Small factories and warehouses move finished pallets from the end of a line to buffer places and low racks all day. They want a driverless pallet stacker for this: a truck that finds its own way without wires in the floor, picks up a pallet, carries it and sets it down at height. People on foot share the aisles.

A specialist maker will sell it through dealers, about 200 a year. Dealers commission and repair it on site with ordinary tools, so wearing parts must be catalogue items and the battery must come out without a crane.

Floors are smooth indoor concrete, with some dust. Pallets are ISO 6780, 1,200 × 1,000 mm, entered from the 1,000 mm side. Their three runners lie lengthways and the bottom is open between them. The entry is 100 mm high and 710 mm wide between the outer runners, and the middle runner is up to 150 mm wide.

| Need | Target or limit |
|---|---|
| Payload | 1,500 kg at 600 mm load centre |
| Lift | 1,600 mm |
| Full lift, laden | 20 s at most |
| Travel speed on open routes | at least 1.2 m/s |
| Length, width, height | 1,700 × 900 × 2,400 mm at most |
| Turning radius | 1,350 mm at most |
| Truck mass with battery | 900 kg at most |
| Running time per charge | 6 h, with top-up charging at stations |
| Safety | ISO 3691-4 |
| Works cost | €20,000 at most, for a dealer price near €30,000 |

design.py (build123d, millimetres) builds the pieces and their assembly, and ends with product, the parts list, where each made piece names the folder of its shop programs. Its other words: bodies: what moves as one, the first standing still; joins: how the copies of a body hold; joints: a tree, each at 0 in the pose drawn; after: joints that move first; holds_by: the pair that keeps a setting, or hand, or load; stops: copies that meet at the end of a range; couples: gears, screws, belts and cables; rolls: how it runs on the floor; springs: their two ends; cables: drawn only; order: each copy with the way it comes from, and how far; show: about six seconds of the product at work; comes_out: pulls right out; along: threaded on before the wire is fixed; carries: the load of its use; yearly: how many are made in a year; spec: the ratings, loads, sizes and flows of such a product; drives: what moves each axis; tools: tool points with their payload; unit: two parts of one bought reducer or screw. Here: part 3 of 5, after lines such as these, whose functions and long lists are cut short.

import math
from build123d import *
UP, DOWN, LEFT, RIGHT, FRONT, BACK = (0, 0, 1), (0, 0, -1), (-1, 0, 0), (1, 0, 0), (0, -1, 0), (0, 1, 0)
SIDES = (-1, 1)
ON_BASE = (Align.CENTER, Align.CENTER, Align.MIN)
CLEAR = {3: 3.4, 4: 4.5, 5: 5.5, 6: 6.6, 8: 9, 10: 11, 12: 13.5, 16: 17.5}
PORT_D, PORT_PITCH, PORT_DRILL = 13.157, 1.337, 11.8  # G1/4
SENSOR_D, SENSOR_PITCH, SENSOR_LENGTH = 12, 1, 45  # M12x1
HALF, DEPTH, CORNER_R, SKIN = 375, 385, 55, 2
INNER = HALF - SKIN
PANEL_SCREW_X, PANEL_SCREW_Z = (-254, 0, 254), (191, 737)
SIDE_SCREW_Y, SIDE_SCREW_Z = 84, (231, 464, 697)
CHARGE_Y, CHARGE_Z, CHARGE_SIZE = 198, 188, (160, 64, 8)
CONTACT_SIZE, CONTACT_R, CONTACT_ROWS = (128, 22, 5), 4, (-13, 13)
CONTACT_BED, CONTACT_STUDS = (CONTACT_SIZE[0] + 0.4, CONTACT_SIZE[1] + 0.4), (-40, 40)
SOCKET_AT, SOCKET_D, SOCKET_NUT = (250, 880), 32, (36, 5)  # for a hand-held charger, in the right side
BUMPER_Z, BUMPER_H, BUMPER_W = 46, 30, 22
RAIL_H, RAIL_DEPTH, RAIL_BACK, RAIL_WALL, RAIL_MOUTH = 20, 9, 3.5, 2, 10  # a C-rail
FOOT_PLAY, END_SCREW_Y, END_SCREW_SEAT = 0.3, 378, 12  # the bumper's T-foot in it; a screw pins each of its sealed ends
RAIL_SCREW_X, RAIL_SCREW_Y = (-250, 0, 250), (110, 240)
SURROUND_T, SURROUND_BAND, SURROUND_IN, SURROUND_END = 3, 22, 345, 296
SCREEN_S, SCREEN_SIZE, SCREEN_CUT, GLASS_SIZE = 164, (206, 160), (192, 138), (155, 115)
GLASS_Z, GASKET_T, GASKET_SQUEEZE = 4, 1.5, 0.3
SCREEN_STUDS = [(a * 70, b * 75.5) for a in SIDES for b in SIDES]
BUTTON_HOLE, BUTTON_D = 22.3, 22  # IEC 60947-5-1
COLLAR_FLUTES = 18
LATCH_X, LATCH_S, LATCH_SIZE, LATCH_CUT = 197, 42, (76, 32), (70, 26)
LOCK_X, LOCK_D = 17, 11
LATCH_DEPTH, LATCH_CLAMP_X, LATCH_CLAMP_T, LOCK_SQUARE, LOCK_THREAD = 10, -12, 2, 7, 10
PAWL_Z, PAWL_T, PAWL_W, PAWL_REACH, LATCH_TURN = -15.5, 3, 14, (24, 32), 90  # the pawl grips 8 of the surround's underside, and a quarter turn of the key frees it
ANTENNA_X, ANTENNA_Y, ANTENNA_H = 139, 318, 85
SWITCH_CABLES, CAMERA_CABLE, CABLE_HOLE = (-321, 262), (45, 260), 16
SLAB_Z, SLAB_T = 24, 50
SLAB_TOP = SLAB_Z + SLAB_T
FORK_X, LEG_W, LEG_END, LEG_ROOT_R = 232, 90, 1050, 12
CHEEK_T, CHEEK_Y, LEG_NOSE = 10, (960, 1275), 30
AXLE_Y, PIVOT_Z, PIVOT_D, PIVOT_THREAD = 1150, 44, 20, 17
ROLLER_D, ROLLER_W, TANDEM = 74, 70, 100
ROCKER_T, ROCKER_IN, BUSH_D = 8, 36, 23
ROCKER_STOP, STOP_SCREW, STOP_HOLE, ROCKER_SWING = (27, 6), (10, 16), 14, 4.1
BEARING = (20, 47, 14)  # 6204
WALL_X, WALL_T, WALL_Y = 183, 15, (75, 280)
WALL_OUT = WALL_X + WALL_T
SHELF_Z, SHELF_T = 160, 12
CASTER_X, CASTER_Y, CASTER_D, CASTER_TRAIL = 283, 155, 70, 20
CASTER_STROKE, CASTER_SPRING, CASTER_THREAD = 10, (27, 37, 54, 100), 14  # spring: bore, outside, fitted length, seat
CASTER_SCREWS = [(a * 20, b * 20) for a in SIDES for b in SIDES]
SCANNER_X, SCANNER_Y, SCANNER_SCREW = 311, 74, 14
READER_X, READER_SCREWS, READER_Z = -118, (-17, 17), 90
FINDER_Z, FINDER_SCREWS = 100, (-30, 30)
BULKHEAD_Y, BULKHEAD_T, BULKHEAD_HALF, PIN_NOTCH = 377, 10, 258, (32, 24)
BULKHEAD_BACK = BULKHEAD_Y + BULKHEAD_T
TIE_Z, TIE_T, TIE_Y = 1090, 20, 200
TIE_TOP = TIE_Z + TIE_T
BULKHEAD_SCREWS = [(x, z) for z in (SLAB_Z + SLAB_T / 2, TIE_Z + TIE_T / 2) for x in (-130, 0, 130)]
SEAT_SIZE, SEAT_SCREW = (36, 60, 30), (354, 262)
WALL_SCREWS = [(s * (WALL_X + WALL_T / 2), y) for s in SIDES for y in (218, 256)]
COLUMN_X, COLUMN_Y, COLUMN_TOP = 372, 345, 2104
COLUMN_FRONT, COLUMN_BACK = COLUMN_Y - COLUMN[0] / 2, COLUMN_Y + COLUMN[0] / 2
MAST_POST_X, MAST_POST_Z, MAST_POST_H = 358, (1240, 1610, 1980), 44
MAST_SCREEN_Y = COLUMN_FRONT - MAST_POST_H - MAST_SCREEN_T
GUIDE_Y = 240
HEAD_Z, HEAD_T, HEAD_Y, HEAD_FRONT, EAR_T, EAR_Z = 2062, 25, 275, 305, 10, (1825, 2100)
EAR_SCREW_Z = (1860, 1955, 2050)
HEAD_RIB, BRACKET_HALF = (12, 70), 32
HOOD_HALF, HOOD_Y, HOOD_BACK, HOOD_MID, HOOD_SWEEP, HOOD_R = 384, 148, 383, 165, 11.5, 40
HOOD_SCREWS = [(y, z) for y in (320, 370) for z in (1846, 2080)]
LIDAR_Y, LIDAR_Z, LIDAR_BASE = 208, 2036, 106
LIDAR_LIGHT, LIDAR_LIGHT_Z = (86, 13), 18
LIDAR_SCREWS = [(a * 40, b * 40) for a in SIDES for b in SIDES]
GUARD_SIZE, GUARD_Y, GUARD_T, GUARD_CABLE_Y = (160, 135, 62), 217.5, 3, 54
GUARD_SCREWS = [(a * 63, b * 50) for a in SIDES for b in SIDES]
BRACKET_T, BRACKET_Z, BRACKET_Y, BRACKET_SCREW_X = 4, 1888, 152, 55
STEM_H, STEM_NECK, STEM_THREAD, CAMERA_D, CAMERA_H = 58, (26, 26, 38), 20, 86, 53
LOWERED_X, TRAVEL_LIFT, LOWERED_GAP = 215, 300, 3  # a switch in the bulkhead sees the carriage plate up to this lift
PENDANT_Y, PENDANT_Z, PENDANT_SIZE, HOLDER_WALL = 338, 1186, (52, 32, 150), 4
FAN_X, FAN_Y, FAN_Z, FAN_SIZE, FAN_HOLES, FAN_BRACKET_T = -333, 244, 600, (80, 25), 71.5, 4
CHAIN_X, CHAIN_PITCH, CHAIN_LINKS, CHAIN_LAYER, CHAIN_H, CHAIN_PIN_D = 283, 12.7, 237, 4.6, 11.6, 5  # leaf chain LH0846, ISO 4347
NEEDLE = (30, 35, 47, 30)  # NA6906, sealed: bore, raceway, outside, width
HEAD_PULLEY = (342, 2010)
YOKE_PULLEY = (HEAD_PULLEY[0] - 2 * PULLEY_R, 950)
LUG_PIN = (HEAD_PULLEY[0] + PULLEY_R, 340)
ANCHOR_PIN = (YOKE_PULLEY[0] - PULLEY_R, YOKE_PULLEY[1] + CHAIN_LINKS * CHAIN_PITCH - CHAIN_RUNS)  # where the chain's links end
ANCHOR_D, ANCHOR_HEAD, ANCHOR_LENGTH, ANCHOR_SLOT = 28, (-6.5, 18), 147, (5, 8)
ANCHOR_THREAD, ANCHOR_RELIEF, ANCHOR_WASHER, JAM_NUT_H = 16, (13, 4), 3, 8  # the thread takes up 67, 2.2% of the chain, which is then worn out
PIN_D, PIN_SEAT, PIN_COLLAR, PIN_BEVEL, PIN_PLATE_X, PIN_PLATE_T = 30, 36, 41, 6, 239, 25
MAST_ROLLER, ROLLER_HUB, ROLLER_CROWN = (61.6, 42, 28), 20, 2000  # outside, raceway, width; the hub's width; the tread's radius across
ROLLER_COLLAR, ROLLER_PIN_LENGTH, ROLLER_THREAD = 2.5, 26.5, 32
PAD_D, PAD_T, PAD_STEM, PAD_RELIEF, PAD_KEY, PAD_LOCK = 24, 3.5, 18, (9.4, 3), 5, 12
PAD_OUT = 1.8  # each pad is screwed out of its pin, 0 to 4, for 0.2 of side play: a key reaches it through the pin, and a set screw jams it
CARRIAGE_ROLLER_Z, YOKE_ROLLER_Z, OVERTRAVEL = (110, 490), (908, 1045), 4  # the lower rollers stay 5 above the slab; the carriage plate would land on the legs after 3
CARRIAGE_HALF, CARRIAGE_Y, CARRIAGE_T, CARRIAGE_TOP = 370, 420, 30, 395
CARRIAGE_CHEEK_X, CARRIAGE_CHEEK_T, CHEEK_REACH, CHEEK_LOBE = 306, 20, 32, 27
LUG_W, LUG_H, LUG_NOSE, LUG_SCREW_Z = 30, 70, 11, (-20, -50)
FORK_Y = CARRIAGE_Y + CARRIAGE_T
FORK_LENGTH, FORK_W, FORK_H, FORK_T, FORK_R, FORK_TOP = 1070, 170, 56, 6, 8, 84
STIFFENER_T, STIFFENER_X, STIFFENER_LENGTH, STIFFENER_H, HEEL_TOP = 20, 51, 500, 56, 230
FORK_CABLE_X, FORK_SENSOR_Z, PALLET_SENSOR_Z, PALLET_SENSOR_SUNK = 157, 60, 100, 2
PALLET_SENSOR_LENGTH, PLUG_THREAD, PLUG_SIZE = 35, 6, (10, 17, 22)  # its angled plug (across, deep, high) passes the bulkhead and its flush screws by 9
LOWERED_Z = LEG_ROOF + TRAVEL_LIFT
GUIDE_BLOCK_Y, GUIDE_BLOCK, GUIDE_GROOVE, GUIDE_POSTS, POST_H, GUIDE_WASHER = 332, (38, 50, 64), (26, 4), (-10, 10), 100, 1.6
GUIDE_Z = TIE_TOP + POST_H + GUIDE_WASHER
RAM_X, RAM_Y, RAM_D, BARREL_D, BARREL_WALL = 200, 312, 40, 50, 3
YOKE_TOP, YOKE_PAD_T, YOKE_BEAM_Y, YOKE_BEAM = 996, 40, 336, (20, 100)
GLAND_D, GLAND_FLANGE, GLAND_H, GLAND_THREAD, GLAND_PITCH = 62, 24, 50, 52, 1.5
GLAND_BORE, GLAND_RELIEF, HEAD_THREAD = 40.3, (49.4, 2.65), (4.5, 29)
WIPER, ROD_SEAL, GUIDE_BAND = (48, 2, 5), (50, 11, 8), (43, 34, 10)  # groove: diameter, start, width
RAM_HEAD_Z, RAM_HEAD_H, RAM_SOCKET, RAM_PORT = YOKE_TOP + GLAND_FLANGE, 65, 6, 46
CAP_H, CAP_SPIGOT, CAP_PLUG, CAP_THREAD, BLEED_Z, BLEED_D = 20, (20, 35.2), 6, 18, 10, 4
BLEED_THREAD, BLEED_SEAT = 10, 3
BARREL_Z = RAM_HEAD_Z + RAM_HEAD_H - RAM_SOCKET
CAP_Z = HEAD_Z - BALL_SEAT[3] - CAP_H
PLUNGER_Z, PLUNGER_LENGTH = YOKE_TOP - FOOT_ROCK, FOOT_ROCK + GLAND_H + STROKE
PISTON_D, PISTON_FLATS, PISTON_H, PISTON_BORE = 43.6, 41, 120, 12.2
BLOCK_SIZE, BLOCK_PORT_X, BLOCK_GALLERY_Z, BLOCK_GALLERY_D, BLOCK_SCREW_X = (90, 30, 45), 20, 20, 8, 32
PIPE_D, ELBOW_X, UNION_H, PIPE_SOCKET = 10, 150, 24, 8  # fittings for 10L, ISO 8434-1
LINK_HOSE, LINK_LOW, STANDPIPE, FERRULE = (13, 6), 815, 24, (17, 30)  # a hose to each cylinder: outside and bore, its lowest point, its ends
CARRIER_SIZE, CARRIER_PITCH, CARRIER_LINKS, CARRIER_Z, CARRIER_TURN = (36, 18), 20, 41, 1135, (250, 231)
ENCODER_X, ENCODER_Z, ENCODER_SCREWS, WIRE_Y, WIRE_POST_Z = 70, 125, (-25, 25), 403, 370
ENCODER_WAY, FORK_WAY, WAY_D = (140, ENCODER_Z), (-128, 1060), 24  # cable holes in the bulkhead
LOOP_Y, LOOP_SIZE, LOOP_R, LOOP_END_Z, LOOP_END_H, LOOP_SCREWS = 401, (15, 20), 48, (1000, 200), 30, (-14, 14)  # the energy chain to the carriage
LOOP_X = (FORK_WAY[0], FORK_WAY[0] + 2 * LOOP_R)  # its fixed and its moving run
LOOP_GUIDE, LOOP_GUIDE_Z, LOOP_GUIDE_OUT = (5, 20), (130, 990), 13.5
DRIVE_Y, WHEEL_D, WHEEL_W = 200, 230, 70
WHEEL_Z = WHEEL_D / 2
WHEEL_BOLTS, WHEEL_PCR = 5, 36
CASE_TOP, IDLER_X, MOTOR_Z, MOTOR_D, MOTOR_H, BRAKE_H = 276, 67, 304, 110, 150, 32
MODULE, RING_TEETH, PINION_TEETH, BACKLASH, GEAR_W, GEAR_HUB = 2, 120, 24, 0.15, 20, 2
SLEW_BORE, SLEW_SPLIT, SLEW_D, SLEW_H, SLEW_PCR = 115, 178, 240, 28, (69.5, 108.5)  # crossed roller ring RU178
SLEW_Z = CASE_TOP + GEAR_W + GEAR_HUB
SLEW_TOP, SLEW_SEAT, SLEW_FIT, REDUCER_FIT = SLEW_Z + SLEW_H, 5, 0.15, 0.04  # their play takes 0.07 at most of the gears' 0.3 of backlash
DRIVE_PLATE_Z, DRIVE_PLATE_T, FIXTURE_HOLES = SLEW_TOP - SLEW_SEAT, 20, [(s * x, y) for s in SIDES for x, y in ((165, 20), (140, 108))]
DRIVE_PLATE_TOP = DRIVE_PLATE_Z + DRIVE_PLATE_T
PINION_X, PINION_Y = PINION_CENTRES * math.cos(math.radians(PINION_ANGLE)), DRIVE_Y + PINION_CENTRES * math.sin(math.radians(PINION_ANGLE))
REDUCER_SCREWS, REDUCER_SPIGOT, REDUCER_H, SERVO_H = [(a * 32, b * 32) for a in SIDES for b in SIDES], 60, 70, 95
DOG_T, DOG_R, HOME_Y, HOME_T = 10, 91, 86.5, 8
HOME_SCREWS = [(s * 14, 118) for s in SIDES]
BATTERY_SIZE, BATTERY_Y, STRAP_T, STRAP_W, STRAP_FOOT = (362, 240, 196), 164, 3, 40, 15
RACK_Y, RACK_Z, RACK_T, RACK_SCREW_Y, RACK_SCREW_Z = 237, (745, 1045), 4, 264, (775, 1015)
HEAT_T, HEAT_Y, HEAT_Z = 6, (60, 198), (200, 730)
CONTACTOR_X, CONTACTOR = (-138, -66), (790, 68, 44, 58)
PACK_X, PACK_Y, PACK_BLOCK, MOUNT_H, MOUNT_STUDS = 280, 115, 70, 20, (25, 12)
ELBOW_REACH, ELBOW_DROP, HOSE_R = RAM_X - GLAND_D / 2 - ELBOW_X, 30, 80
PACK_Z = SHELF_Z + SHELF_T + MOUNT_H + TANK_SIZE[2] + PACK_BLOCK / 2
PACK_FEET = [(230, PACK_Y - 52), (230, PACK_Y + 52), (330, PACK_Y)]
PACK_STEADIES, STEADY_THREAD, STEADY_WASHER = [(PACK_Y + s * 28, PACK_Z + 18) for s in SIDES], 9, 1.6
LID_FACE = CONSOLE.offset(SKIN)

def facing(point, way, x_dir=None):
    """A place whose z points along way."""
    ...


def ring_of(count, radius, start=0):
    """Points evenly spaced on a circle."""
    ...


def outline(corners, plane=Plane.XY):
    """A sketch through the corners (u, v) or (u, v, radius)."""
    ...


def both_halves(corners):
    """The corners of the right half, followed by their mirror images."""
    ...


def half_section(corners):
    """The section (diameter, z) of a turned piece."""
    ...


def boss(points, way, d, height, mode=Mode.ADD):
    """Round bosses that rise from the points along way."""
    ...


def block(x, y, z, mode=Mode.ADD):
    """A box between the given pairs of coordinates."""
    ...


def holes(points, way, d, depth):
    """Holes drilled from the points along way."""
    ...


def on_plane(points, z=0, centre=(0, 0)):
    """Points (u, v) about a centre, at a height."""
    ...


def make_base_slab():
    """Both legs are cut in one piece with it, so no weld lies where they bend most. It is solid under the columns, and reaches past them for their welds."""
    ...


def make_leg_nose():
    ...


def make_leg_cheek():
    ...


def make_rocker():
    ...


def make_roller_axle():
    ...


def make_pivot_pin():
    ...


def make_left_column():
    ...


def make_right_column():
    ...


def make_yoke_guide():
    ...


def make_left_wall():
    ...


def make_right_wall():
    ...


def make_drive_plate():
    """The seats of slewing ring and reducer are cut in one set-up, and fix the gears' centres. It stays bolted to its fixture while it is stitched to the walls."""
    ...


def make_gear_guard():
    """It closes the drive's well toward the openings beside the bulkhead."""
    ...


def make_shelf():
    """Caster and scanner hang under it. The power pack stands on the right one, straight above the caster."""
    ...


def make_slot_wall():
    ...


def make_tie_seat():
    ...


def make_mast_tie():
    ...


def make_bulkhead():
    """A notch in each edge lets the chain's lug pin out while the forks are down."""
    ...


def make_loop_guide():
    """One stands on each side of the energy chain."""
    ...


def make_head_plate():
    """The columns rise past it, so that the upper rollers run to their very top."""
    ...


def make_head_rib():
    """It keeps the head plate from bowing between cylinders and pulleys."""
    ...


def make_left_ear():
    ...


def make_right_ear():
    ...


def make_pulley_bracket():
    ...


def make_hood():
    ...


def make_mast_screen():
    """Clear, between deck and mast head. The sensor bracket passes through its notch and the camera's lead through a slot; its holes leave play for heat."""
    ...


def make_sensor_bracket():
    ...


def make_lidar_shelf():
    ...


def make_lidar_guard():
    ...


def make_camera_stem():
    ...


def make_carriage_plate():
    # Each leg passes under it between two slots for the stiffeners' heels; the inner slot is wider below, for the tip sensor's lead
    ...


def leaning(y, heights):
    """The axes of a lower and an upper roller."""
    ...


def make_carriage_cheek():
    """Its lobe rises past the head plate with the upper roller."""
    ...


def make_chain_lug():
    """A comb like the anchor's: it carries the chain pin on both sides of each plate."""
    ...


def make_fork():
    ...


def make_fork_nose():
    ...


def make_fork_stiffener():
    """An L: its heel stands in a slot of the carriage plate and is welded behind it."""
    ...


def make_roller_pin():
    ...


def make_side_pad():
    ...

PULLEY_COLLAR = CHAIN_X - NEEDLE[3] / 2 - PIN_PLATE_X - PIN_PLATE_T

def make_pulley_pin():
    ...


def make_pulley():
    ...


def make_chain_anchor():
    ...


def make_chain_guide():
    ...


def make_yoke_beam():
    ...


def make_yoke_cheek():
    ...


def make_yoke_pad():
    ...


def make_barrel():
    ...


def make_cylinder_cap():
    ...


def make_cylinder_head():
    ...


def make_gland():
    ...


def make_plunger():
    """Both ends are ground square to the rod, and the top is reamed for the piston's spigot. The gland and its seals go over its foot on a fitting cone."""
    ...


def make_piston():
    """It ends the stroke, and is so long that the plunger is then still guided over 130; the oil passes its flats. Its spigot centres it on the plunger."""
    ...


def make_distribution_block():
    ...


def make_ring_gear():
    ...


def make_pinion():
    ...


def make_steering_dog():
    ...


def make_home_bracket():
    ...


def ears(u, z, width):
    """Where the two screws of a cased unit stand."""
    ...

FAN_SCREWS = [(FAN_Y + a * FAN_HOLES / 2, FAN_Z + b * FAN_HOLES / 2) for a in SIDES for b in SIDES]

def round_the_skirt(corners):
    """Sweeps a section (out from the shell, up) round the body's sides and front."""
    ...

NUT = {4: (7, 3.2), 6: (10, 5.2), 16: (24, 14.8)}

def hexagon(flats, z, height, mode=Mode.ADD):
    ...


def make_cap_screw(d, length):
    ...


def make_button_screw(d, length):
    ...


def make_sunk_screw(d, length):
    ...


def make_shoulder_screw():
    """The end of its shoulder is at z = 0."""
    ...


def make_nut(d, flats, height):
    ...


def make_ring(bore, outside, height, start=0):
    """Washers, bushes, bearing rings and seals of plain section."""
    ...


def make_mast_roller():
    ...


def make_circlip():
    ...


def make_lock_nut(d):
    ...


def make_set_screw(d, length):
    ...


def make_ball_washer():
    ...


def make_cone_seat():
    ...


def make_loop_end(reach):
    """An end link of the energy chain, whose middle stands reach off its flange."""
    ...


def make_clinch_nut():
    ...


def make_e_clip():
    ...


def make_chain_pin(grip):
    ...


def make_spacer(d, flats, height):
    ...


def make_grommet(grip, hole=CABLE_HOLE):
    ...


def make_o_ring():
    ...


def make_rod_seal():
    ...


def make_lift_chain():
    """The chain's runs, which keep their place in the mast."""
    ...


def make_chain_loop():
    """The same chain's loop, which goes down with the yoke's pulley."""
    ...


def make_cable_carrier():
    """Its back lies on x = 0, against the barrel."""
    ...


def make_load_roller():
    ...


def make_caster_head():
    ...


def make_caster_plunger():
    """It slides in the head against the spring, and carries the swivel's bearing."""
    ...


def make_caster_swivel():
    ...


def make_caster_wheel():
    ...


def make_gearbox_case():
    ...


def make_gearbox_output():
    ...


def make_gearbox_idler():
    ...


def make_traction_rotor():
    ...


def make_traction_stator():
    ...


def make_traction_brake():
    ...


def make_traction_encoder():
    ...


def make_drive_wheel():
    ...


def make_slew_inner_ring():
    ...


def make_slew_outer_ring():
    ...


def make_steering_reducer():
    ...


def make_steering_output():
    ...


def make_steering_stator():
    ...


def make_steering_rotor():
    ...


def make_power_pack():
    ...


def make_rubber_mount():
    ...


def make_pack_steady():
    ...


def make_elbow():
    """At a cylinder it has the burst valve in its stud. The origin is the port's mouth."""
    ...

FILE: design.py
def make_union():
    with BuildPart() as union:
        hexagon(19, 0, 7)
        hexagon(19, 9, UNION_H - 9)
        boss([(0, 0, -11)], UP, PORT_D, 22)
        holes([(0, 0, UNION_H)], DOWN, PIPE_D, PIPE_SOCKET)
        holes([(0, 0, UNION_H)], DOWN, 7, UNION_H + 11)
    return union.part


def make_oil_hose():
    """It hangs in a U between block and cylinder, so it follows the 5 mm that the port sways with the mast head. The origin is the middle of its bend."""
    (outside, bore), radius = LINK_HOSE, (ELBOW_X - BLOCK_PORT_X) / 2
    mouths = (TIE_Z - BLOCK_SIZE[2] - UNION_H, RAM_HEAD_Z + RAM_PORT - ELBOW_DROP)
    ends = [Vector(s * radius, 0, z + PIPE_SOCKET - STANDPIPE - LINK_LOW - radius) for s, z in zip(SIDES, mouths)]
    with BuildPart() as hose:
        with BuildLine(Plane.XZ):
            Line((-radius, ends[0].Z), (-radius, 0))
            CenterArc((0, 0), radius, 180, 180)
            Line((radius, 0), (radius, ends[1].Z))
        with BuildSketch(Plane(origin=ends[0])):
            Circle(outside / 2)
            Circle(bore / 2, mode=Mode.SUBTRACT)
        sweep()
        with Locations(*ends):
            add(make_ring(outside - 1, *FERRULE, -FERRULE[1]))
            add(make_ring(bore, PIPE_D, STANDPIPE))
    return hose.part


def make_bleed_screw():
    with BuildPart() as screw:
        revolve(half_section([(0, -13.5), (BLEED_SEAT - 1, -13.5), (4.6, -12.2), (4.6, -8), (6, -8), (6, 10), (0, 10)]), Axis.Z)
        hexagon(8, 1, 4)
    return screw.part


# ---- Sensors and controls

def make_lidar():
    with BuildPart() as lidar:
        with BuildSketch():
            RectangleRounded(LIDAR_BASE, LIDAR_BASE, 10)
        extrude(amount=56)
        revolve(half_section([(0, 56), (76, 56), (70, 66), (52, 72), (52, 98), (78, 104), (78, 108), (56, 116.5), (0, 116.5)]), Axis.Z)
        boss([(x, LIDAR_BASE / 2, 30) for x in (-25, 0)], BACK, 12, 8)
        holes(on_plane(LIDAR_SCREWS), UP, 5, 12)
    return lidar.part


def make_lidar_light():
    """The lens of the status light on the lidar's front."""
    with BuildPart() as lens:
        with BuildSketch():
            RectangleRounded(*LIDAR_LIGHT, 2)
        extrude(amount=1.5)
    return lens.part


def make_camera():
    with BuildPart() as camera:
        revolve(half_section([(0, -CAMERA_H), (CAMERA_D - 2, -CAMERA_H, 32), (CAMERA_D - 2, -14), (CAMERA_D, -14), (CAMERA_D, 0, 2), (0, 0)]), Axis.Z)
        holes([(0, 0, 0)], DOWN, 12, 15)
    return camera.part

def make_scanner():
    with BuildPart() as scanner:
        with BuildSketch():
            RectangleRounded(50, 50, 4)
        extrude(amount=-35)
        revolve(half_section([(0, -35), (45, -35), (39, -73, 3), (0, -73)]), Axis.Z)
        holes([(s * SCANNER_SCREW * math.sqrt(2), 0, 0) for s in SIDES], DOWN, 4, 10)
    return scanner.part


def make_range_finder():
    with BuildPart() as finder:
        with BuildSketch():
            RectangleRounded(92, 38, 4)
        extrude(amount=12)
        with BuildSketch(Plane.XY.offset(12)):
            RectangleRounded(44, 26, 3)
        extrude(amount=-1.5, mode=Mode.SUBTRACT)
        holes([(x, 0, 12) for x in FINDER_SCREWS], DOWN, CLEAR[4], 12)
        holes([(x, 0, 12) for x in FINDER_SCREWS], DOWN, 8, 5)
    return finder.part


def make_tag_reader():
    with BuildPart() as reader:
        block((-23, 23), (-6, 30), (0, 2))
        block((-23, 23), (12, 30), (0, 12))
        holes([(x, 0, 0) for x in READER_SCREWS], UP, CLEAR[4], 2)
    return reader.part


def make_barrel_sensor(d, length):
    """The face that senses is at z = 0."""
    with BuildPart() as sensor:
        Cylinder(d / 2, length, align=ON_BASE)
    return sensor.part


def make_pallet_sensor():
    with BuildPart() as sensor:
        add(make_barrel_sensor(SENSOR_D, PALLET_SENSOR_LENGTH))
        boss([(0, 0, PALLET_SENSOR_LENGTH)], UP, 8, PLUG_THREAD)
    return sensor.part


def make_pallet_plug():
    """IEC 61076-2-104; its lead leaves along y."""
    across, depth, height = PLUG_SIZE
    with BuildPart() as angled:
        boss([(0, 0, 0)], UP, across + 1, depth)
        boss([(0, 0, depth - across / 2)], BACK, across - 1, height)
        holes([(0, 0, 0)], UP, 8, PLUG_THREAD + 1)
    return angled.part


def make_height_encoder():
    with BuildPart() as encoder:
        with BuildSketch():
            RectangleRounded(80, 80, 12)
        extrude(amount=24)
        boss([(0, 40, WIRE_Y - BULKHEAD_BACK)], BACK, 12, 14)
        holes([(x, 0, 0) for x in ENCODER_SCREWS], UP, 5, 12)
    return encoder.part


def make_antenna():
    with BuildPart() as antenna:
        revolve(half_section([(0, -14), (12, -14), (12, 0), (17, 0), (17, 4), (15, 6), (14, ANTENNA_H, 5), (0, ANTENNA_H)]), Axis.Z)
    return antenna.part


def make_pendant():
    width, depth, height = PENDANT_SIZE
    with BuildPart() as pendant:
        Box(depth, width, height, align=(Align.MAX, Align.CENTER, Align.MIN))
        fillet(pendant.edges(), 3)
        with BuildSketch(Plane.YZ.offset(-depth / 2)):  # the seam between its two shells
            with Locations((0, height / 2)):
                Rectangle(width + 2, height + 2)
                RectangleRounded(width - 1.2, height - 1.2, 2.4, mode=Mode.SUBTRACT)
        extrude(amount=0.4, both=True, mode=Mode.SUBTRACT)
        boss([(-depth / 2, 8, height - 1)], UP, 9, 9)
    return pendant.part


def make_pendant_display():
    with BuildPart() as display:
        with BuildSketch(Plane.YZ):
            RectangleRounded(40, 42, 3)
        extrude(amount=-1)
    return display.part


def make_pendant_keys():
    with BuildPart() as keys:
        with BuildSketch(Plane.YZ):
            RectangleRounded(42, 72, 3)
        extrude(amount=-0.5)
        with BuildSketch(Plane.YZ):
            with GridLocations(13, 17, 3, 4):
                RectangleRounded(10, 12, 3)
        extrude(amount=-2)
    return keys.part


def make_screen():
    with BuildPart() as screen:
        with BuildSketch():
            RectangleRounded(*SCREEN_SIZE, 4)
        extrude(amount=9)
        chamfer(screen.edges().group_by(Axis.Z)[-1], 1.5)
        block((1 - SCREEN_CUT[0] / 2, SCREEN_CUT[0] / 2 - 1), (1 - SCREEN_CUT[1] / 2, SCREEN_CUT[1] / 2 - 1), (-32, 0))
        with Locations((0, 0, GLASS_Z - GASKET_T)):
            Box(*[v + 2 * GASKET_T for v in GLASS_SIZE], 9, align=ON_BASE, mode=Mode.SUBTRACT)
        boss(on_plane(SCREEN_STUDS), DOWN, 4, 8)
    return screen.part


def make_screen_gasket():
    with BuildPart() as gasket:
        Box(*[v + 2 * GASKET_T for v in GLASS_SIZE], GASKET_T + 2, align=ON_BASE)
        Box(*[v - 12 for v in GLASS_SIZE], GASKET_T + 2, align=ON_BASE, mode=Mode.SUBTRACT)
        with Locations((0, 0, GASKET_T + GASKET_SQUEEZE)):
            Box(*[v - 2 * GASKET_SQUEEZE for v in GLASS_SIZE], 2, align=ON_BASE, mode=Mode.SUBTRACT)
    return gasket.part


def make_screen_glass():
    with BuildPart() as glass:
        Box(*GLASS_SIZE, 2, align=ON_BASE)
    return glass.part


def control_section(head):
    """A control of 22 mm: its threaded body behind the panel, and the given head."""
    return half_section([(0, -36), (BUTTON_D - 4, -36), (BUTTON_D - 4, -18), (BUTTON_D, -18), (BUTTON_D, 0), *head])


def make_push_button():
    with BuildPart() as button:
        revolve(control_section([(26, 0), (26, 2), (22, 4), (18, 4), (18, 6, 1), (0, 6)]), Axis.Z)
    return button.part


def make_key_switch():
    with BuildPart() as switch:
        revolve(control_section([(30, 0), (30, 14, 2), (22, 14), (22, 20, 1), (0, 20)]), Axis.Z)
        extrude(outline([(-4, 19), (4, 19), (11, 27, 3), (11, 38, 5), (-11, 38, 5), (-11, 27, 3)], Plane.XZ), 1.5, both=True)
    return switch.part


def make_selector():
    with BuildPart() as selector:
        revolve(control_section([(29, 0), (29, 6, 1), (22, 6), (22, 10), (0, 10)]), Axis.Z)
        extrude(outline([(-13, 9), (13, 9), (13, 22, 2), (-13, 19, 2)], Plane.XZ), 3, both=True)
    return selector.part


def make_stop_button():
    with BuildPart() as button:
        revolve(control_section([(30, 0), (30, 22), (24, 22), (24, 28), (42, 28), (42, 38, 5), (0, 40)]), Axis.Z)
    return button.part


def make_stop_collar():
    with BuildPart() as collar:
        revolve(half_section([(30, 0), (50, 0), (52, 8), (64, 12), (64, 36, 2), (54, 36), (52, 14), (30, 12)]), Axis.Z)
        holes(on_plane(ring_of(COLLAR_FLUTES, 33), 10), UP, 4, 23)
    return collar.part


def lock_barrel(play=0, mode=Mode.ADD):
    boss([(0, 0, PAWL_Z + PAWL_T)], UP, LOCK_D + 2 * play, 3 - PAWL_Z - PAWL_T, mode)
    boss([(0, 0, -8 - play)], UP, 16 + 2 * play, 3 + 2 * play, mode)


def make_latch():
    """The origin is the lock's axis. The lug of the barrel runs in a quarter of a circle inside it."""
    width, height = LATCH_CUT[0] / 2 - 0.5, LATCH_CUT[1] / 2 - 0.5
    with BuildPart() as latch:
        with BuildSketch():
            with Locations((-LOCK_X, 0)):
                RectangleRounded(*LATCH_SIZE, 3)
        extrude(amount=3)
        block((-LOCK_X - width, width - LOCK_X), (-height, height), (-LATCH_DEPTH, 0))
        holes([(LATCH_CLAMP_X - LOCK_X, 0, -LATCH_DEPTH)], UP, 4, 9)
        with BuildSketch(Plane.XY.offset(3)):
            RectangleRounded(32, 22, 5)
            with Locations((-5, 0)):
                RectangleRounded(28, 14, 3, mode=Mode.SUBTRACT)
        extrude(amount=-6, mode=Mode.SUBTRACT)
        lock_barrel(0.1, Mode.SUBTRACT)
        block((-1.5, 11), (-11, 1.5), (-8.1, -4.9), Mode.SUBTRACT)
    return latch.part


def make_latch_barrel():
    with BuildPart() as barrel:
        lock_barrel()
        block((-1.5, 1.5), (-10.5, 0), (-8, -5))
        block((-LOCK_SQUARE / 2, LOCK_SQUARE / 2), (-LOCK_SQUARE / 2, LOCK_SQUARE / 2), (PAWL_Z + 0.2, PAWL_Z + PAWL_T))
        block((-0.75, 0.75), (-3.5, 3.5), (-2, 3), Mode.SUBTRACT)
        holes([(0, 0, PAWL_Z)], UP, 5, LOCK_THREAD)
    return barrel.part


def make_latch_bracket():
    """It clamps the latch in the lid."""
    half, floor = LATCH_CUT[0] / 2, -LATCH_DEPTH - LATCH_CLAMP_T
    with BuildPart() as bracket:
        block((-half - 3, half + 3), (-9, 9), (floor, -SKIN))
        block((-half, half), (-9, 9), (-LATCH_DEPTH, 0), Mode.SUBTRACT)
        holes([(LATCH_CLAMP_X, 0, floor)], UP, CLEAR[4], LATCH_CLAMP_T)
        holes([(LOCK_X, 0, floor)], UP, LOCK_D + 1, LATCH_CLAMP_T)
    return bracket.part


def make_latch_pawl():
    """A cranked cam on the barrel's square; its ramps lead it under the surround."""
    half, under = PAWL_W / 2, -SKIN - SURROUND_T
    with BuildPart() as pawl:
        block((-half, half), (-PAWL_REACH[1], 0), (PAWL_Z, PAWL_Z + PAWL_T))
        boss([(0, 0, PAWL_Z)], UP, PAWL_W, PAWL_T)
        extrude(outline(both_halves([(half, PAWL_Z), (half, under - 1.5), (half - 4, under)]), Plane.XZ.offset(PAWL_REACH[0])), PAWL_REACH[1] - PAWL_REACH[0])
        with Locations((0, 0, PAWL_Z)):
            Box(LOCK_SQUARE + 0.1, LOCK_SQUARE + 0.1, PAWL_T, align=ON_BASE, mode=Mode.SUBTRACT)
    return pawl.part


def make_bumper():
    """Its T-foot is drawn into the rail from one end, and its two skirts hide the rail."""
    half, skirt, lip = BUMPER_H / 2, RAIL_H / 2 + FOOT_PLAY, RAIL_DEPTH - RAIL_WALL
    neck, foot = RAIL_MOUTH / 2 - FOOT_PLAY, RAIL_H / 2 - RAIL_WALL - FOOT_PLAY
    side = [(RAIL_BACK + FOOT_PLAY, foot), (lip, foot), (lip, neck), (RAIL_DEPTH, neck), (RAIL_DEPTH, skirt), (0, skirt), (0, half), (BUMPER_W, half, 13)]
    with BuildPart() as bumper:
        round_the_skirt([*side, *[(u, -v, *r) for u, v, *r in reversed(side)]])
        for s in SIDES:
            holes([(s * HALF, END_SCREW_Y, 0)], (s, 0, 0), CLEAR[4], BUMPER_W)
            holes([(s * (HALF + END_SCREW_SEAT), END_SCREW_Y, 0)], (s, 0, 0), 7.5, BUMPER_W)
    return bumper.part


def make_battery():
    with BuildPart() as battery:
        Box(*BATTERY_SIZE, align=ON_BASE)
        fillet(battery.edges(), 4)
        boss([(x, -BATTERY_SIZE[1] / 2, BATTERY_SIZE[2] - 30) for x in (-120, -70, 70)], FRONT, 20, 8)
        with BuildSketch(Plane.XY.offset(60)):
            with Locations(*[(s * 95, -BATTERY_SIZE[1] / 2) for s in SIDES]):
                RectangleRounded(116, 68, 12)
                RectangleRounded(100, 52, 6, mode=Mode.SUBTRACT)
        extrude(amount=14)
    return battery.part


def make_charge_socket():
    with BuildPart() as socket:
        revolve(half_section([(0, -30), (SOCKET_D - 4, -30), (SOCKET_D - 4, -14), (SOCKET_D, -14), (SOCKET_D, 0), (42, 0), (42, 3), (36, 3), (36, 10, 2), (0, 10)]), Axis.Z)
    return socket.part


def make_cased_unit(width, height, depth, fins=0):
    """A case on a base with two ears; a row of sockets runs along the lower edge of its face."""
    body = width / 2 - 12
    with BuildPart() as unit:
        with BuildSketch():
            RectangleRounded(width, height, 3)
        extrude(amount=3)
        block((-body, body), (-height / 2, height / 2), (0, depth - 8))
        block((4 - body, body - 4), (2 - height / 2, 16 - height / 2), (0, depth))
        if fins:
            with Locations((0, 10, depth - 8)):
                with GridLocations((2 * body - 2) / (fins - 1), 1, fins, 1):
                    Box(2, height - 24, 8, align=ON_BASE)
        holes(on_plane(ears(0, 0, width)), UP, CLEAR[4], 3)
    return unit.part


def make_contactor():
    z, width, height, depth = CONTACTOR
    with BuildPart() as contactor:
        with BuildSketch():
            RectangleRounded(width, 20, 6)
        extrude(amount=3)
        boss([(0, 0, 0)], UP, height, depth - 10)
        boss([(s * 11, 0, 0) for s in SIDES], UP, 8, depth)
        holes(on_plane(ears(0, 0, width)), UP, CLEAR[4], 3)
    return contactor.part


def make_fan():
    size, depth = FAN_SIZE
    with BuildPart() as fan:
        with BuildSketch():
            RectangleRounded(size, size, 4)
            Circle(size / 2 - 2, mode=Mode.SUBTRACT)
            Circle(16)
            with PolarLocations(26, 7):
                Rectangle(30, 2, rotation=15)
        extrude(amount=depth)
        holes([(y - FAN_Y, z - FAN_Z, 0) for y, z in FAN_SCREWS], UP, CLEAR[4], depth)
    return fan.part


# ---- Places

def beside(side, x, thickness):
    """Where a plate begins that stands x from the middle, on that side."""
    return x if side > 0 else -x - thickness


def outward(side):
    return side, 0, 0


def inward(side):
    return -side, 0, 0


def turned_to(side):
    """Turns what is drawn for the right side round to that side."""
    return Rot(0, 0, 90 - 90 * side)


ROLLER_PINS = [*[facing((s * (CARRIAGE_CHEEK_X + CARRIAGE_CHEEK_T), *at), outward(s)) for s in SIDES for at in leaning(COLUMN_Y, CARRIAGE_ROLLER_Z)],
               *[facing((s * PIN_PLATE_X, *at), inward(s)) for s in SIDES for at in leaning(GUIDE_Y, YOKE_ROLLER_Z)]]
PULLEY_PINS = [facing((s * (PIN_PLATE_X + PIN_PLATE_T), *at), outward(s)) for at in (HEAD_PULLEY, YOKE_PULLEY) for s in SIDES]
PULLEYS = [place * Pos(0, 0, PULLEY_COLLAR + NEEDLE[3] / 2) for place in PULLEY_PINS]
AXLES = [facing((s * FORK_X, AXLE_Y + k * TANDEM / 2, ROLLER_D / 2), RIGHT) for s in SIDES for k in SIDES]
BEARINGS = [place * Pos(0, 0, beside(k, ROLLER_W / 2 - BEARING[2], BEARING[2])) for place in AXLES for k in SIDES]
PIVOTS = [facing((s * (FORK_X + LEG_W / 2 + CHEEK_T), AXLE_Y, PIVOT_Z), inward(s)) for s in SIDES]
LUG_PINS = [facing((s * (CHAIN_X - LUG_W / 2), *LUG_PIN), outward(s), FRONT) for s in SIDES]
ANCHOR_PINS = [facing((s * (CHAIN_X + ANCHOR_D / 2), *ANCHOR_PIN), inward(s), BACK) for s in SIDES]
RAMS = [Pos(s * RAM_X, RAM_Y, 0) * turned_to(-s) for s in SIDES]
BALL_SEATS = [*[place * Pos(0, 0, CAP_Z + CAP_H) for place in RAMS], *[place * facing((0, 0, PLUNGER_Z), DOWN) for place in RAMS]]
CARRIERS = [Pos(s * RAM_X, RAM_Y, CARRIER_Z) * Rot(0, 0, turn) for s, turn in zip(SIDES, CARRIER_TURN)]
CASTERS = [Pos(s * CASTER_X, CASTER_Y, 0) for s in SIDES]
DRIVE, WHEEL = Pos(0, DRIVE_Y, 0), facing((0, DRIVE_Y, WHEEL_Z), RIGHT, BACK)
STEERING = Pos(PINION_X, PINION_Y, DRIVE_PLATE_TOP)
MESH = Rot(0, 0, 180 / PINION_TEETH)
LID = LID_FACE.location
LATCHES = [LID * Pos(s * LATCH_X, LATCH_S) for s in SIDES]
LOCKS = [place * Pos(LOCK_X, 0) for place in LATCHES]
CHARGE = facing((-INNER, CHARGE_Y, CHARGE_Z), LEFT, FRONT)
ENCODER = facing((ENCODER_X, BULKHEAD_BACK, ENCODER_Z), BACK, LEFT)
PENDANT = Pos(-COLUMN_X - HOLDER_WALL - 0.3, PENDANT_Y, PENDANT_Z)
FORK_SENSORS = [facing((s * FORK_X, FORK_Y + FORK_LENGTH, FORK_SENSOR_Z), FRONT) for s in SIDES]
PALLET_SENSOR = facing((0, FORK_Y - PALLET_SENSOR_SUNK, PALLET_SENSOR_Z), FRONT, RIGHT)
PALLET_PLUG = PALLET_SENSOR * Pos(0, 0, PALLET_SENSOR_LENGTH)
LOWERED = facing((LOWERED_X, CARRIAGE_Y - LOWERED_GAP, LOWERED_Z), FRONT)
LOOP_ENDS = [Pos(LOOP_X[0], BULKHEAD_BACK, LOOP_END_Z[0]), Pos(LOOP_X[1], CARRIAGE_Y, LOOP_END_Z[1]) * Rot(0, 0, 180)]
ANCHORS = [Pos(s * CHAIN_X, ANCHOR_PIN[0], 0) for s in SIDES]
STUDS = [CHARGE * Pos(u, v) for v in CONTACT_ROWS for u in CONTACT_STUDS]
SOCKET = facing((HALF, *SOCKET_AT), RIGHT)
SHELF_TOP = SHELF_Z + SHELF_T
RAIL_SCREWS = [*[facing((x, -RAIL_BACK, BUMPER_Z), FRONT) for x in RAIL_SCREW_X], *[facing((s * (HALF + RAIL_BACK), y, BUMPER_Z), outward(s)) for s in SIDES for y in RAIL_SCREW_Y]]
PANEL_SCREWS = [*[facing((x, 0, z), FRONT) for z in PANEL_SCREW_Z for x in PANEL_SCREW_X], *[facing((s * HALF, SIDE_SCREW_Y, z), outward(s)) for s in SIDES for z in SIDE_SCREW_Z]]


def on_rack(x, z, lift=0):
    return facing((x, RACK_Y - lift, z), FRONT, RIGHT)


def on_heat_plate(y, z, lift=0):
    return facing((-WALL_OUT - HEAT_T - lift, y, z), LEFT, FRONT)


def placed(piece, places):
    return [place * piece for place in places]


if __name__ == "__main__":
    assembly = Compound(children=[
        Pos(0, 0, SLAB_Z) * make_base_slab(),  # Base slab-1
        *placed(make_leg_cheek(), [Pos(s * FORK_X + beside(k, LEG_W / 2, CHEEK_T), AXLE_Y, PIVOT_Z) for s in SIDES for k in SIDES]),  # Leg cheek
        *placed(make_leg_nose(), [Pos(s * FORK_X, CHEEK_Y[1] - LEG_NOSE, SLAB_Z) for s in SIDES]),  # Leg nose
        Pos(-COLUMN_X, COLUMN_Y, SLAB_TOP) * Rot(0, 0, -90) * make_left_column(),  # Left column-1
        Pos(COLUMN_X, COLUMN_Y, SLAB_TOP) * Rot(0, 0, 90) * make_right_column(),  # Right column-1
        *placed(make_yoke_guide(), [Pos(s * WALL_OUT, GUIDE_Y, SLAB_TOP) * Rot(0, 0, -90 * s) for s in SIDES]),  # Yoke guide
        Pos(-WALL_OUT, 0, 0) * make_left_wall(),  # Left wall-1
        Pos(WALL_X, 0, 0) * make_right_wall(),  # Right wall-1
        Pos(0, DRIVE_Y, DRIVE_PLATE_Z) * make_drive_plate(),  # Drive plate-1
        Pos(0, 0, SLAB_TOP) * make_gear_guard(),  # Gear guard-1
        *placed(make_shelf(), [Pos(0, 0, SHELF_TOP) * Rot(0, 180, 0), Pos(0, 0, SHELF_Z)]),  # Shelf
        Pos(0, 0, SLAB_TOP) * make_slot_wall(),  # Slot wall-1
        *placed(make_tie_seat(), [Pos(s * SEAT_SCREW[0], COLUMN_FRONT, TIE_Z) for s in SIDES]),  # Tie seat
        Pos(0, 0, TIE_Z) * make_mast_tie(),  # Mast tie-1
        *placed(make_cap_screw(12, 40), [Pos(s * SEAT_SCREW[0], SEAT_SCREW[1], TIE_TOP) for s in SIDES]),  # Seat screw
        *placed(make_cap_screw(8, 35), [Pos(x, y, TIE_TOP) for x, y in WALL_SCREWS]),  # Tie screw
        Pos(0, BULKHEAD_Y, 0) * make_bulkhead(),  # Bulkhead-1
        *placed(make_loop_guide(), [Pos(x + s * LOOP_GUIDE_OUT, BULKHEAD_BACK, 0) for s, x in zip(SIDES, LOOP_X)]),  # Loop guide
        LOOP_ENDS[0] * make_loop_end(LOOP_Y - BULKHEAD_BACK),  # Fixed loop end-1
        LOOP_ENDS[1] * make_loop_end(CARRIAGE_Y - LOOP_Y),  # Moving loop end-1
        *placed(make_cap_screw(4, 12), [place * facing((x, 3, LOOP_END_H / 2), BACK) for place in LOOP_ENDS for x in LOOP_SCREWS]),  # Loop screw
        LOWERED * make_barrel_sensor(SENSOR_D, SENSOR_LENGTH),  # Lowered switch-1
        facing((LOWERED_X, BULKHEAD_BACK, LOWERED_Z), BACK) * make_nut(SENSOR_D, 18, 6),  # Lowered nut-1
        *placed(make_sunk_screw(8, 25), [facing((x, BULKHEAD_BACK, z), BACK) for x, z in BULKHEAD_SCREWS]),  # Bulkhead screw
        *placed(make_grommet(BULKHEAD_T, WAY_D), [facing((x, BULKHEAD_BACK, z), FRONT) for x, z in (ENCODER_WAY, FORK_WAY)]),  # Bulkhead grommet

        *placed(make_rocker(), [Pos(s * FORK_X + k * ROCKER_IN, AXLE_Y, PIVOT_Z) * turned_to(k) for s in SIDES for k in SIDES]),  # Rocker
        *placed(make_ring(PIVOT_D, BUSH_D, ROCKER_T), [facing((s * FORK_X + beside(k, ROCKER_IN, ROCKER_T), AXLE_Y, PIVOT_Z), RIGHT) for s in SIDES for k in SIDES]),  # Rocker bush
        *placed(make_roller_axle(), AXLES),  # Roller axle
        *placed(make_sunk_screw(8, 20), [place * facing((0, 0, k * (ROCKER_IN + ROCKER_T)), (0, 0, k)) for place in AXLES for k in SIDES]),  # Axle screw
        *placed(make_load_roller(), AXLES),  # Load roller
        *placed(make_ring(BEARING[0], 28.6, BEARING[2]), BEARINGS),  # Bearing inner ring
        *placed(make_ring(29.2, *BEARING[1:]), BEARINGS),  # Bearing outer ring
        *placed(make_pivot_pin(), PIVOTS),  # Pivot pin
        *placed(make_ring(8.4, 24, 2), [place * Pos(0, 0, LEG_W + 2 * CHEEK_T) for place in PIVOTS]),  # Pivot washer
        *placed(make_button_screw(8, 16), [place * Pos(0, 0, LEG_W + 2 * CHEEK_T + 2) for place in PIVOTS]),  # Pivot screw
        *placed(make_cap_screw(*STOP_SCREW), [facing((s * FORK_X + k * (LEG_W / 2 + CHEEK_T), AXLE_Y + ROCKER_STOP[0], PIVOT_Z + ROCKER_STOP[1]), outward(k)) for s in SIDES for k in SIDES]),  # Rocker stop
        *placed(make_caster_head(), CASTERS),  # Caster head
        *placed(make_caster_plunger(), CASTERS),  # Caster plunger
        *placed(make_ring(*CASTER_SPRING), CASTERS),  # Caster spring
        *placed(make_caster_swivel(), CASTERS),  # Caster swivel
        *placed(make_caster_wheel(), [place * facing((0, CASTER_TRAIL, CASTER_D / 2), RIGHT) for place in CASTERS]),  # Caster wheel
        *placed(make_cap_screw(8, 25), [place * Pos(x, y, SHELF_TOP) for place in CASTERS for x, y in CASTER_SCREWS]),  # Caster screw

        DRIVE * make_gearbox_case(),  # Gearbox case-1
        DRIVE * make_gearbox_output(),  # Gearbox output-1
        DRIVE * make_gearbox_idler(),  # Gearbox idler-1
        DRIVE * make_traction_stator(),  # Traction stator-1
        DRIVE * make_traction_rotor(),  # Traction rotor-1
        DRIVE * make_traction_brake(),  # Traction brake-1
        DRIVE * make_traction_encoder(),  # Traction encoder-1
        WHEEL * make_drive_wheel(),  # Drive wheel-1
        *placed(make_cap_screw(10, 20), [WHEEL * facing((x, y, 0), DOWN) for x, y in ring_of(WHEEL_BOLTS, WHEEL_PCR)]),  # Wheel screw
        DRIVE * Pos(0, 0, CASE_TOP) * make_ring_gear(),  # Ring gear-1
        DRIVE * Pos(0, 0, SLEW_Z) * make_slew_inner_ring(),  # Slew inner ring-1
        DRIVE * Pos(0, 0, SLEW_Z) * make_slew_outer_ring(),  # Slew outer ring-1
        DRIVE * Pos(0, 0, SLEW_TOP + 1) * make_steering_dog(),  # Steering dog-1
        *placed(make_cap_screw(8, 65), [DRIVE * Pos(x, y, SLEW_TOP + 1) for x, y in ring_of(6, SLEW_PCR[0], 180)[:4]]),  # Ring screw
        *placed(make_cap_screw(8, 75), [DRIVE * Pos(x, y, SLEW_TOP + 1 + DOG_T) for x, y in ring_of(6, SLEW_PCR[0])[1:3]]),  # Dog screw
        *placed(make_cap_screw(8, 35), [DRIVE * Pos(x, y, DRIVE_PLATE_TOP) for x, y in ring_of(6, SLEW_PCR[1])]),  # Slew screw
        STEERING * make_steering_reducer(),  # Steering reducer-1
        STEERING * MESH * make_steering_output(),  # Steering output-1
        STEERING * make_steering_stator(),  # Steering stator-1
        STEERING * make_steering_rotor(),  # Steering rotor-1
        *placed(make_cap_screw(6, 20), [STEERING * Pos(x, y, 10) for x, y in REDUCER_SCREWS]),  # Reducer screw
        Pos(PINION_X, PINION_Y, CASE_TOP) * MESH * make_pinion(),  # Pinion-1
        Pos(PINION_X, PINION_Y, CASE_TOP) * make_ring(6.6, 26, 2, -2),  # Pinion washer-1
        facing((PINION_X, PINION_Y, CASE_TOP - 2), DOWN) * make_cap_screw(6, 16),  # Pinion screw-1
        DRIVE * Pos(0, 0, DRIVE_PLATE_TOP) * make_home_bracket(),  # Home bracket-1
        *placed(make_cap_screw(6, 20), [DRIVE * Pos(x, y, DRIVE_PLATE_TOP + HOME_T) for x, y in HOME_SCREWS]),  # Home screw
        DRIVE * Pos(0, HOME_Y, DRIVE_PLATE_TOP - 2) * make_barrel_sensor(SENSOR_D, SENSOR_LENGTH),  # Home switch-1

        Pos(0, CARRIAGE_Y, 0) * make_carriage_plate(),  # Carriage plate-1
        *placed(make_carriage_cheek(), [Pos(beside(s, CARRIAGE_CHEEK_X, CARRIAGE_CHEEK_T), COLUMN_Y, 0) for s in SIDES]),  # Carriage cheek
        *placed(make_chain_lug(), [Pos(s * CHAIN_X, *LUG_PIN) for s in SIDES]),  # Chain lug
        *placed(make_sunk_screw(12, 50), [facing((s * CHAIN_X, FORK_Y, LUG_PIN[1] + z), BACK) for s in SIDES for z in LUG_SCREW_Z]),  # Lug screw
        *placed(make_fork(), [Pos(s * FORK_X, FORK_Y, FORK_TOP) for s in SIDES]),  # Fork
        *placed(make_fork_nose(), [Pos(s * FORK_X, FORK_Y, FORK_TOP) for s in SIDES]),  # Fork nose
        *placed(make_fork_stiffener(), [Pos(s * FORK_X + beside(k, STIFFENER_X, STIFFENER_T), FORK_Y, FORK_TOP - FORK_T) for s in SIDES for k in SIDES]),  # Fork stiffener
        *placed(make_barrel_sensor(SENSOR_D, SENSOR_LENGTH), FORK_SENSORS),  # Fork sensor
        PALLET_SENSOR * make_pallet_sensor(),  # Pallet sensor-1
        PALLET_PLUG * make_pallet_plug(),  # Pallet plug-1
        *placed(make_nut(SENSOR_D, 18, 6), [*[p * Pos(0, 0, FORK_T) for p in FORK_SENSORS], PALLET_SENSOR * Pos(0, 0, CARRIAGE_T - PALLET_SENSOR_SUNK), DRIVE * Pos(0, HOME_Y, DRIVE_PLATE_TOP + HOME_T)]),  # Sensor nut
        facing((ENCODER_X, CARRIAGE_Y, WIRE_POST_Z), FRONT) * make_spacer(6, 10, 25),  # Wire post-1
        *placed(make_roller_pin(), ROLLER_PINS),  # Roller pin
        *placed(make_ring(PIN_D, MAST_ROLLER[1], ROLLER_HUB, ROLLER_COLLAR), ROLLER_PINS),  # Mast roller hub
        *placed(make_mast_roller(), ROLLER_PINS),  # Mast roller
        *placed(make_circlip(), [*[p * Pos(0, 0, ROLLER_COLLAR + ROLLER_HUB) for p in ROLLER_PINS], *[p * Pos(0, 0, NEEDLE[3] / 2 + 2) for p in PULLEYS]]),  # Circlip

        *placed(make_set_screw(12, PAD_LOCK), [place * facing((0, 0, ROLLER_PIN_LENGTH + PAD_OUT - PAD_STEM - PAD_LOCK), DOWN) for place in ROLLER_PINS]),  # Pad lock screw
        *placed(make_side_pad(), [place * Pos(0, 0, ROLLER_PIN_LENGTH + PAD_OUT) for place in ROLLER_PINS]),  # Side pad
        *placed(make_pulley_pin(), PULLEY_PINS),  # Pulley pin
        *placed(make_pulley(), PULLEYS),  # Pulley
        *placed(make_ring(*NEEDLE[:2], NEEDLE[3], -NEEDLE[3] / 2), PULLEYS),  # Needle inner ring
        *placed(make_ring(NEEDLE[1] + 0.1, NEEDLE[2], NEEDLE[3] - 0.6, 0.3 - NEEDLE[3] / 2), PULLEYS),  # Needle outer ring
        *placed(make_ring(PIN_D + 0.1, 42, 2, NEEDLE[3] / 2), PULLEYS),  # Thrust washer
        *placed(make_lift_chain(), [Pos(s * CHAIN_X, 0, 0) for s in SIDES]),  # Lift chain
        *placed(make_chain_loop(), [Pos(s * CHAIN_X, 0, 0) for s in SIDES]),  # Chain loop
        *placed(make_chain_pin(LUG_W), LUG_PINS),  # Lug pin
        *placed(make_chain_pin(ANCHOR_D), ANCHOR_PINS),  # Anchor pin
        *placed(make_e_clip(), [*[p * Pos(0, 0, LUG_W) for p in LUG_PINS], *[p * Pos(0, 0, ANCHOR_D) for p in ANCHOR_PINS]]),  # Pin clip
        *placed(make_chain_anchor(), [Pos(s * CHAIN_X, *ANCHOR_PIN) for s in SIDES]),  # Chain anchor
        *placed(make_ring(17, 30, ANCHOR_WASHER), [place * Pos(0, 0, TIE_TOP) for place in ANCHORS]),  # Anchor washer
        *placed(make_nut(ANCHOR_THREAD, *NUT[ANCHOR_THREAD]), [place * Pos(0, 0, TIE_TOP + ANCHOR_WASHER) for place in ANCHORS]),  # Anchor nut
        *placed(make_nut(ANCHOR_THREAD, NUT[ANCHOR_THREAD][0], JAM_NUT_H), [place * Pos(0, 0, TIE_Z - JAM_NUT_H) for place in ANCHORS]),  # Anchor locknut
        *placed(make_spacer(6, 10, POST_H), [Pos(s * CHAIN_X + x, GUIDE_BLOCK_Y, TIE_TOP) for s in SIDES for x in GUIDE_POSTS]),  # Guide post
        *placed(make_chain_guide(), [Pos(s * CHAIN_X, GUIDE_BLOCK_Y, GUIDE_Z) for s in SIDES]),  # Chain guide
        *placed(make_ring(6.4, 18, GUIDE_WASHER), [Pos(s * CHAIN_X + x, GUIDE_BLOCK_Y, z) for z in (TIE_TOP + POST_H, GUIDE_Z + GUIDE_BLOCK[2]) for s in SIDES for x in GUIDE_POSTS]),  # Guide washer
        *placed(make_cap_screw(6, 80), [Pos(s * CHAIN_X + x, GUIDE_BLOCK_Y, GUIDE_Z + GUIDE_BLOCK[2] + GUIDE_WASHER) for s in SIDES for x in GUIDE_POSTS]),  # Guide screw

        Pos(0, YOKE_BEAM_Y, YOKE_TOP) * make_yoke_beam(),  # Yoke beam-1
        *placed(make_yoke_cheek(), [Pos(beside(s, PIN_PLATE_X, PIN_PLATE_T), 0, 0) for s in SIDES]),  # Yoke cheek
        *placed(make_yoke_pad(), [Pos(s * RAM_X, RAM_Y, YOKE_TOP) * turned_to(s) for s in SIDES]),  # Yoke pad
        *placed(make_barrel(), [place * Pos(0, 0, BARREL_Z) for place in RAMS]),  # Barrel
        *placed(make_cylinder_cap(), [Pos(s * RAM_X, RAM_Y, CAP_Z) * Rot(0, 0, 180) for s in SIDES]),  # Cylinder cap
        *placed(make_ball_washer(), BALL_SEATS),  # Ball washer
        *placed(make_cone_seat(), BALL_SEATS),  # Cone seat
        *placed(make_cylinder_head(), [place * Pos(0, 0, RAM_HEAD_Z) for place in RAMS]),  # Cylinder head
        *placed(make_gland(), [place * Pos(0, 0, YOKE_TOP) for place in RAMS]),  # Gland
        *placed(make_ring(RAM_D, WIPER[0], WIPER[2], WIPER[1]), [place * Pos(0, 0, YOKE_TOP) for place in RAMS]),  # Wiper
        *placed(make_rod_seal(), [place * Pos(0, 0, YOKE_TOP + ROD_SEAL[1]) for place in RAMS]),  # Rod seal
        *placed(make_ring(RAM_D + 0.06, GUIDE_BAND[0], GUIDE_BAND[2], GUIDE_BAND[1]), [place * Pos(0, 0, YOKE_TOP) for place in RAMS]),  # Guide band
        *placed(make_o_ring(), [place * Pos(0, 0, RAM_HEAD_Z + GLAND_RELIEF[1] / 2) for place in RAMS]),  # Gland seal
        *placed(make_plunger(), [place * Pos(0, 0, PLUNGER_Z) for place in RAMS]),  # Plunger
        *placed(make_piston(), [place * Pos(0, 0, PLUNGER_Z + PLUNGER_LENGTH) * Rot(0, 0, 30) for place in RAMS]),  # Piston
        *placed(make_cap_screw(12, 150), [place * Pos(0, 0, PLUNGER_Z + PLUNGER_LENGTH + PISTON_H) for place in RAMS]),  # Piston screw
        *placed(make_shoulder_screw(), BALL_SEATS[2:]),  # Plunger screw
        *placed(make_bleed_screw(), [facing((s * RAM_X, RAM_Y - BARREL_D / 2, CAP_Z + BLEED_Z), FRONT) for s in SIDES]),  # Bleed screw
        *placed(make_elbow(), [place * Pos(GLAND_D / 2, 0, RAM_HEAD_Z + RAM_PORT) for place in RAMS]),  # Burst valve
        *placed(make_ring(10.5, 28, 4), [place * Pos(0, 0, CAP_Z + CAP_H + CAP_SPIGOT[1]) for place in RAMS]),  # Cap washer
        *placed(make_button_screw(10, 20), [place * Pos(0, 0, CAP_Z + CAP_H + CAP_SPIGOT[1] + 4) for place in RAMS]),  # Cap screw
        Pos(0, RAM_Y, TIE_Z - BLOCK_SIZE[2]) * make_distribution_block(),  # Distribution block-1
        *placed(make_cap_screw(6, 30), [Pos(s * BLOCK_SCREW_X, RAM_Y, TIE_TOP) for s in SIDES]),  # Block screw
        *placed(make_union(), [facing((s * BLOCK_PORT_X, RAM_Y, TIE_Z - BLOCK_SIZE[2]), DOWN) for s in SIDES]),  # Union
        Pos(BLOCK_SIZE[0] / 2, RAM_Y, TIE_Z - BLOCK_SIZE[2] + BLOCK_GALLERY_Z) * Rot(-90, 0, 0) * make_elbow(),  # Hose elbow-1
        *placed(make_oil_hose(), [turned_to(s) * Pos((ELBOW_X + BLOCK_PORT_X) / 2, s * RAM_Y, LINK_LOW + (ELBOW_X - BLOCK_PORT_X) / 2) for s in SIDES]),  # Oil hose
        Pos(PACK_X, PACK_Y, PACK_Z) * make_power_pack(),  # Power pack-1
        *placed(make_rubber_mount(), [Pos(x, y, SHELF_TOP) for x, y in PACK_FEET]),  # Rubber mount
        *placed(make_lock_nut(8), [facing((x, y, SHELF_Z), DOWN) for x, y in PACK_FEET]),  # Mount nut
        *placed(make_pack_steady(), [facing((WALL_OUT, y, z), RIGHT) for y, z in PACK_STEADIES]),  # Pack steady
        *placed(make_ring(8.4, 16, STEADY_WASHER), [facing((WALL_X, y, z), LEFT) for y, z in PACK_STEADIES]),  # Steady washer
        *placed(make_cap_screw(8, 25), [facing((WALL_X - STEADY_WASHER, y, z), LEFT) for y, z in PACK_STEADIES]),  # Steady screw

        Pos(0, 0, HEAD_Z) * make_head_plate(),  # Head plate-1
        Pos(0, HEAD_PULLEY[0] + BRACKET_HALF, HEAD_Z) * make_head_rib(),  # Head rib-1
        Pos(-COLUMN_X, 0, 0) * make_left_ear(),  # Left ear-1
        Pos(COLUMN_X, 0, 0) * make_right_ear(),  # Right ear-1
        *placed(make_pulley_bracket(), [Pos(beside(s, PIN_PLATE_X, PIN_PLATE_T), *HEAD_PULLEY) for s in SIDES]),  # Pulley bracket
        *placed(make_sunk_screw(10, 20), [facing((s * (COLUMN_X + EAR_T), COLUMN_Y, z), outward(s)) for s in SIDES for z in EAR_SCREW_Z]),  # Ear screw
        *placed(make_spacer(5, 8, MAST_POST_H), [facing((s * MAST_POST_X, COLUMN_FRONT, z), FRONT) for s in SIDES for z in MAST_POST_Z]),  # Mast post
        make_mast_screen(),  # Mast screen-1
        *placed(make_button_screw(5, 10), [facing((s * MAST_POST_X, MAST_SCREEN_Y, z), FRONT) for s in SIDES for z in MAST_POST_Z]),  # Mast screen screw
        make_hood(),  # Hood-1
        *placed(make_button_screw(5, 10), [facing((s * HOOD_HALF, y, z), outward(s)) for s in SIDES for y, z in HOOD_SCREWS]),  # Hood screw
        Pos(0, HEAD_FRONT, BRACKET_Z) * make_sensor_bracket(),  # Sensor bracket-1
        Pos(*CAMERA_CABLE, BRACKET_Z) * make_grommet(BRACKET_T),  # Bracket grommet-1
        Pos(0, LIDAR_Y, LIDAR_Z) * make_lidar_shelf(),  # Lidar shelf-1
        *placed(make_button_screw(8, 16), [facing((s * BRACKET_SCREW_X, HEAD_FRONT - BRACKET_T, HEAD_Z + HEAD_T / 2), FRONT) for s in SIDES]),  # Bracket screw
        Pos(0, LIDAR_Y, LIDAR_Z) * make_lidar(),  # Lidar-1
        facing((0, LIDAR_Y - LIDAR_BASE / 2, LIDAR_Z + LIDAR_LIGHT_Z), FRONT, RIGHT) * make_lidar_light(),  # Lidar light-1
        *placed(make_cap_screw(5, 12), [facing(p, DOWN) for p in on_plane(LIDAR_SCREWS, LIDAR_Z - BRACKET_T, (0, LIDAR_Y))]),  # Lidar screw
        Pos(0, GUARD_Y, LIDAR_Z) * make_lidar_guard(),  # Lidar guard-1
        facing((0, GUARD_Y + GUARD_CABLE_Y, LIDAR_Z + GUARD_SIZE[2]), DOWN) * make_grommet(GUARD_T),  # Guard grommet-1
        *placed(make_cap_screw(5, 10), [facing(p, DOWN) for p in on_plane(GUARD_SCREWS, LIDAR_Z - BRACKET_T, (0, GUARD_Y))]),  # Guard screw
        *placed(make_clinch_nut(), [Pos(p) for p in on_plane(GUARD_SCREWS, LIDAR_Z + GUARD_T, (0, GUARD_Y))]),  # Guard nut
        Pos(0, LIDAR_Y, BRACKET_Z - STEM_H) * make_camera_stem(),  # Camera stem-1
        Pos(0, LIDAR_Y, BRACKET_Z + BRACKET_T) * make_cap_screw(10, 20),  # Stem screw-1
        Pos(0, LIDAR_Y, BRACKET_Z - STEM_H) * make_camera(),  # Camera-1
        *placed(make_cable_carrier(), [place * Pos(BARREL_D / 2, 0, 0) for place in CARRIERS]),  # Cable carrier
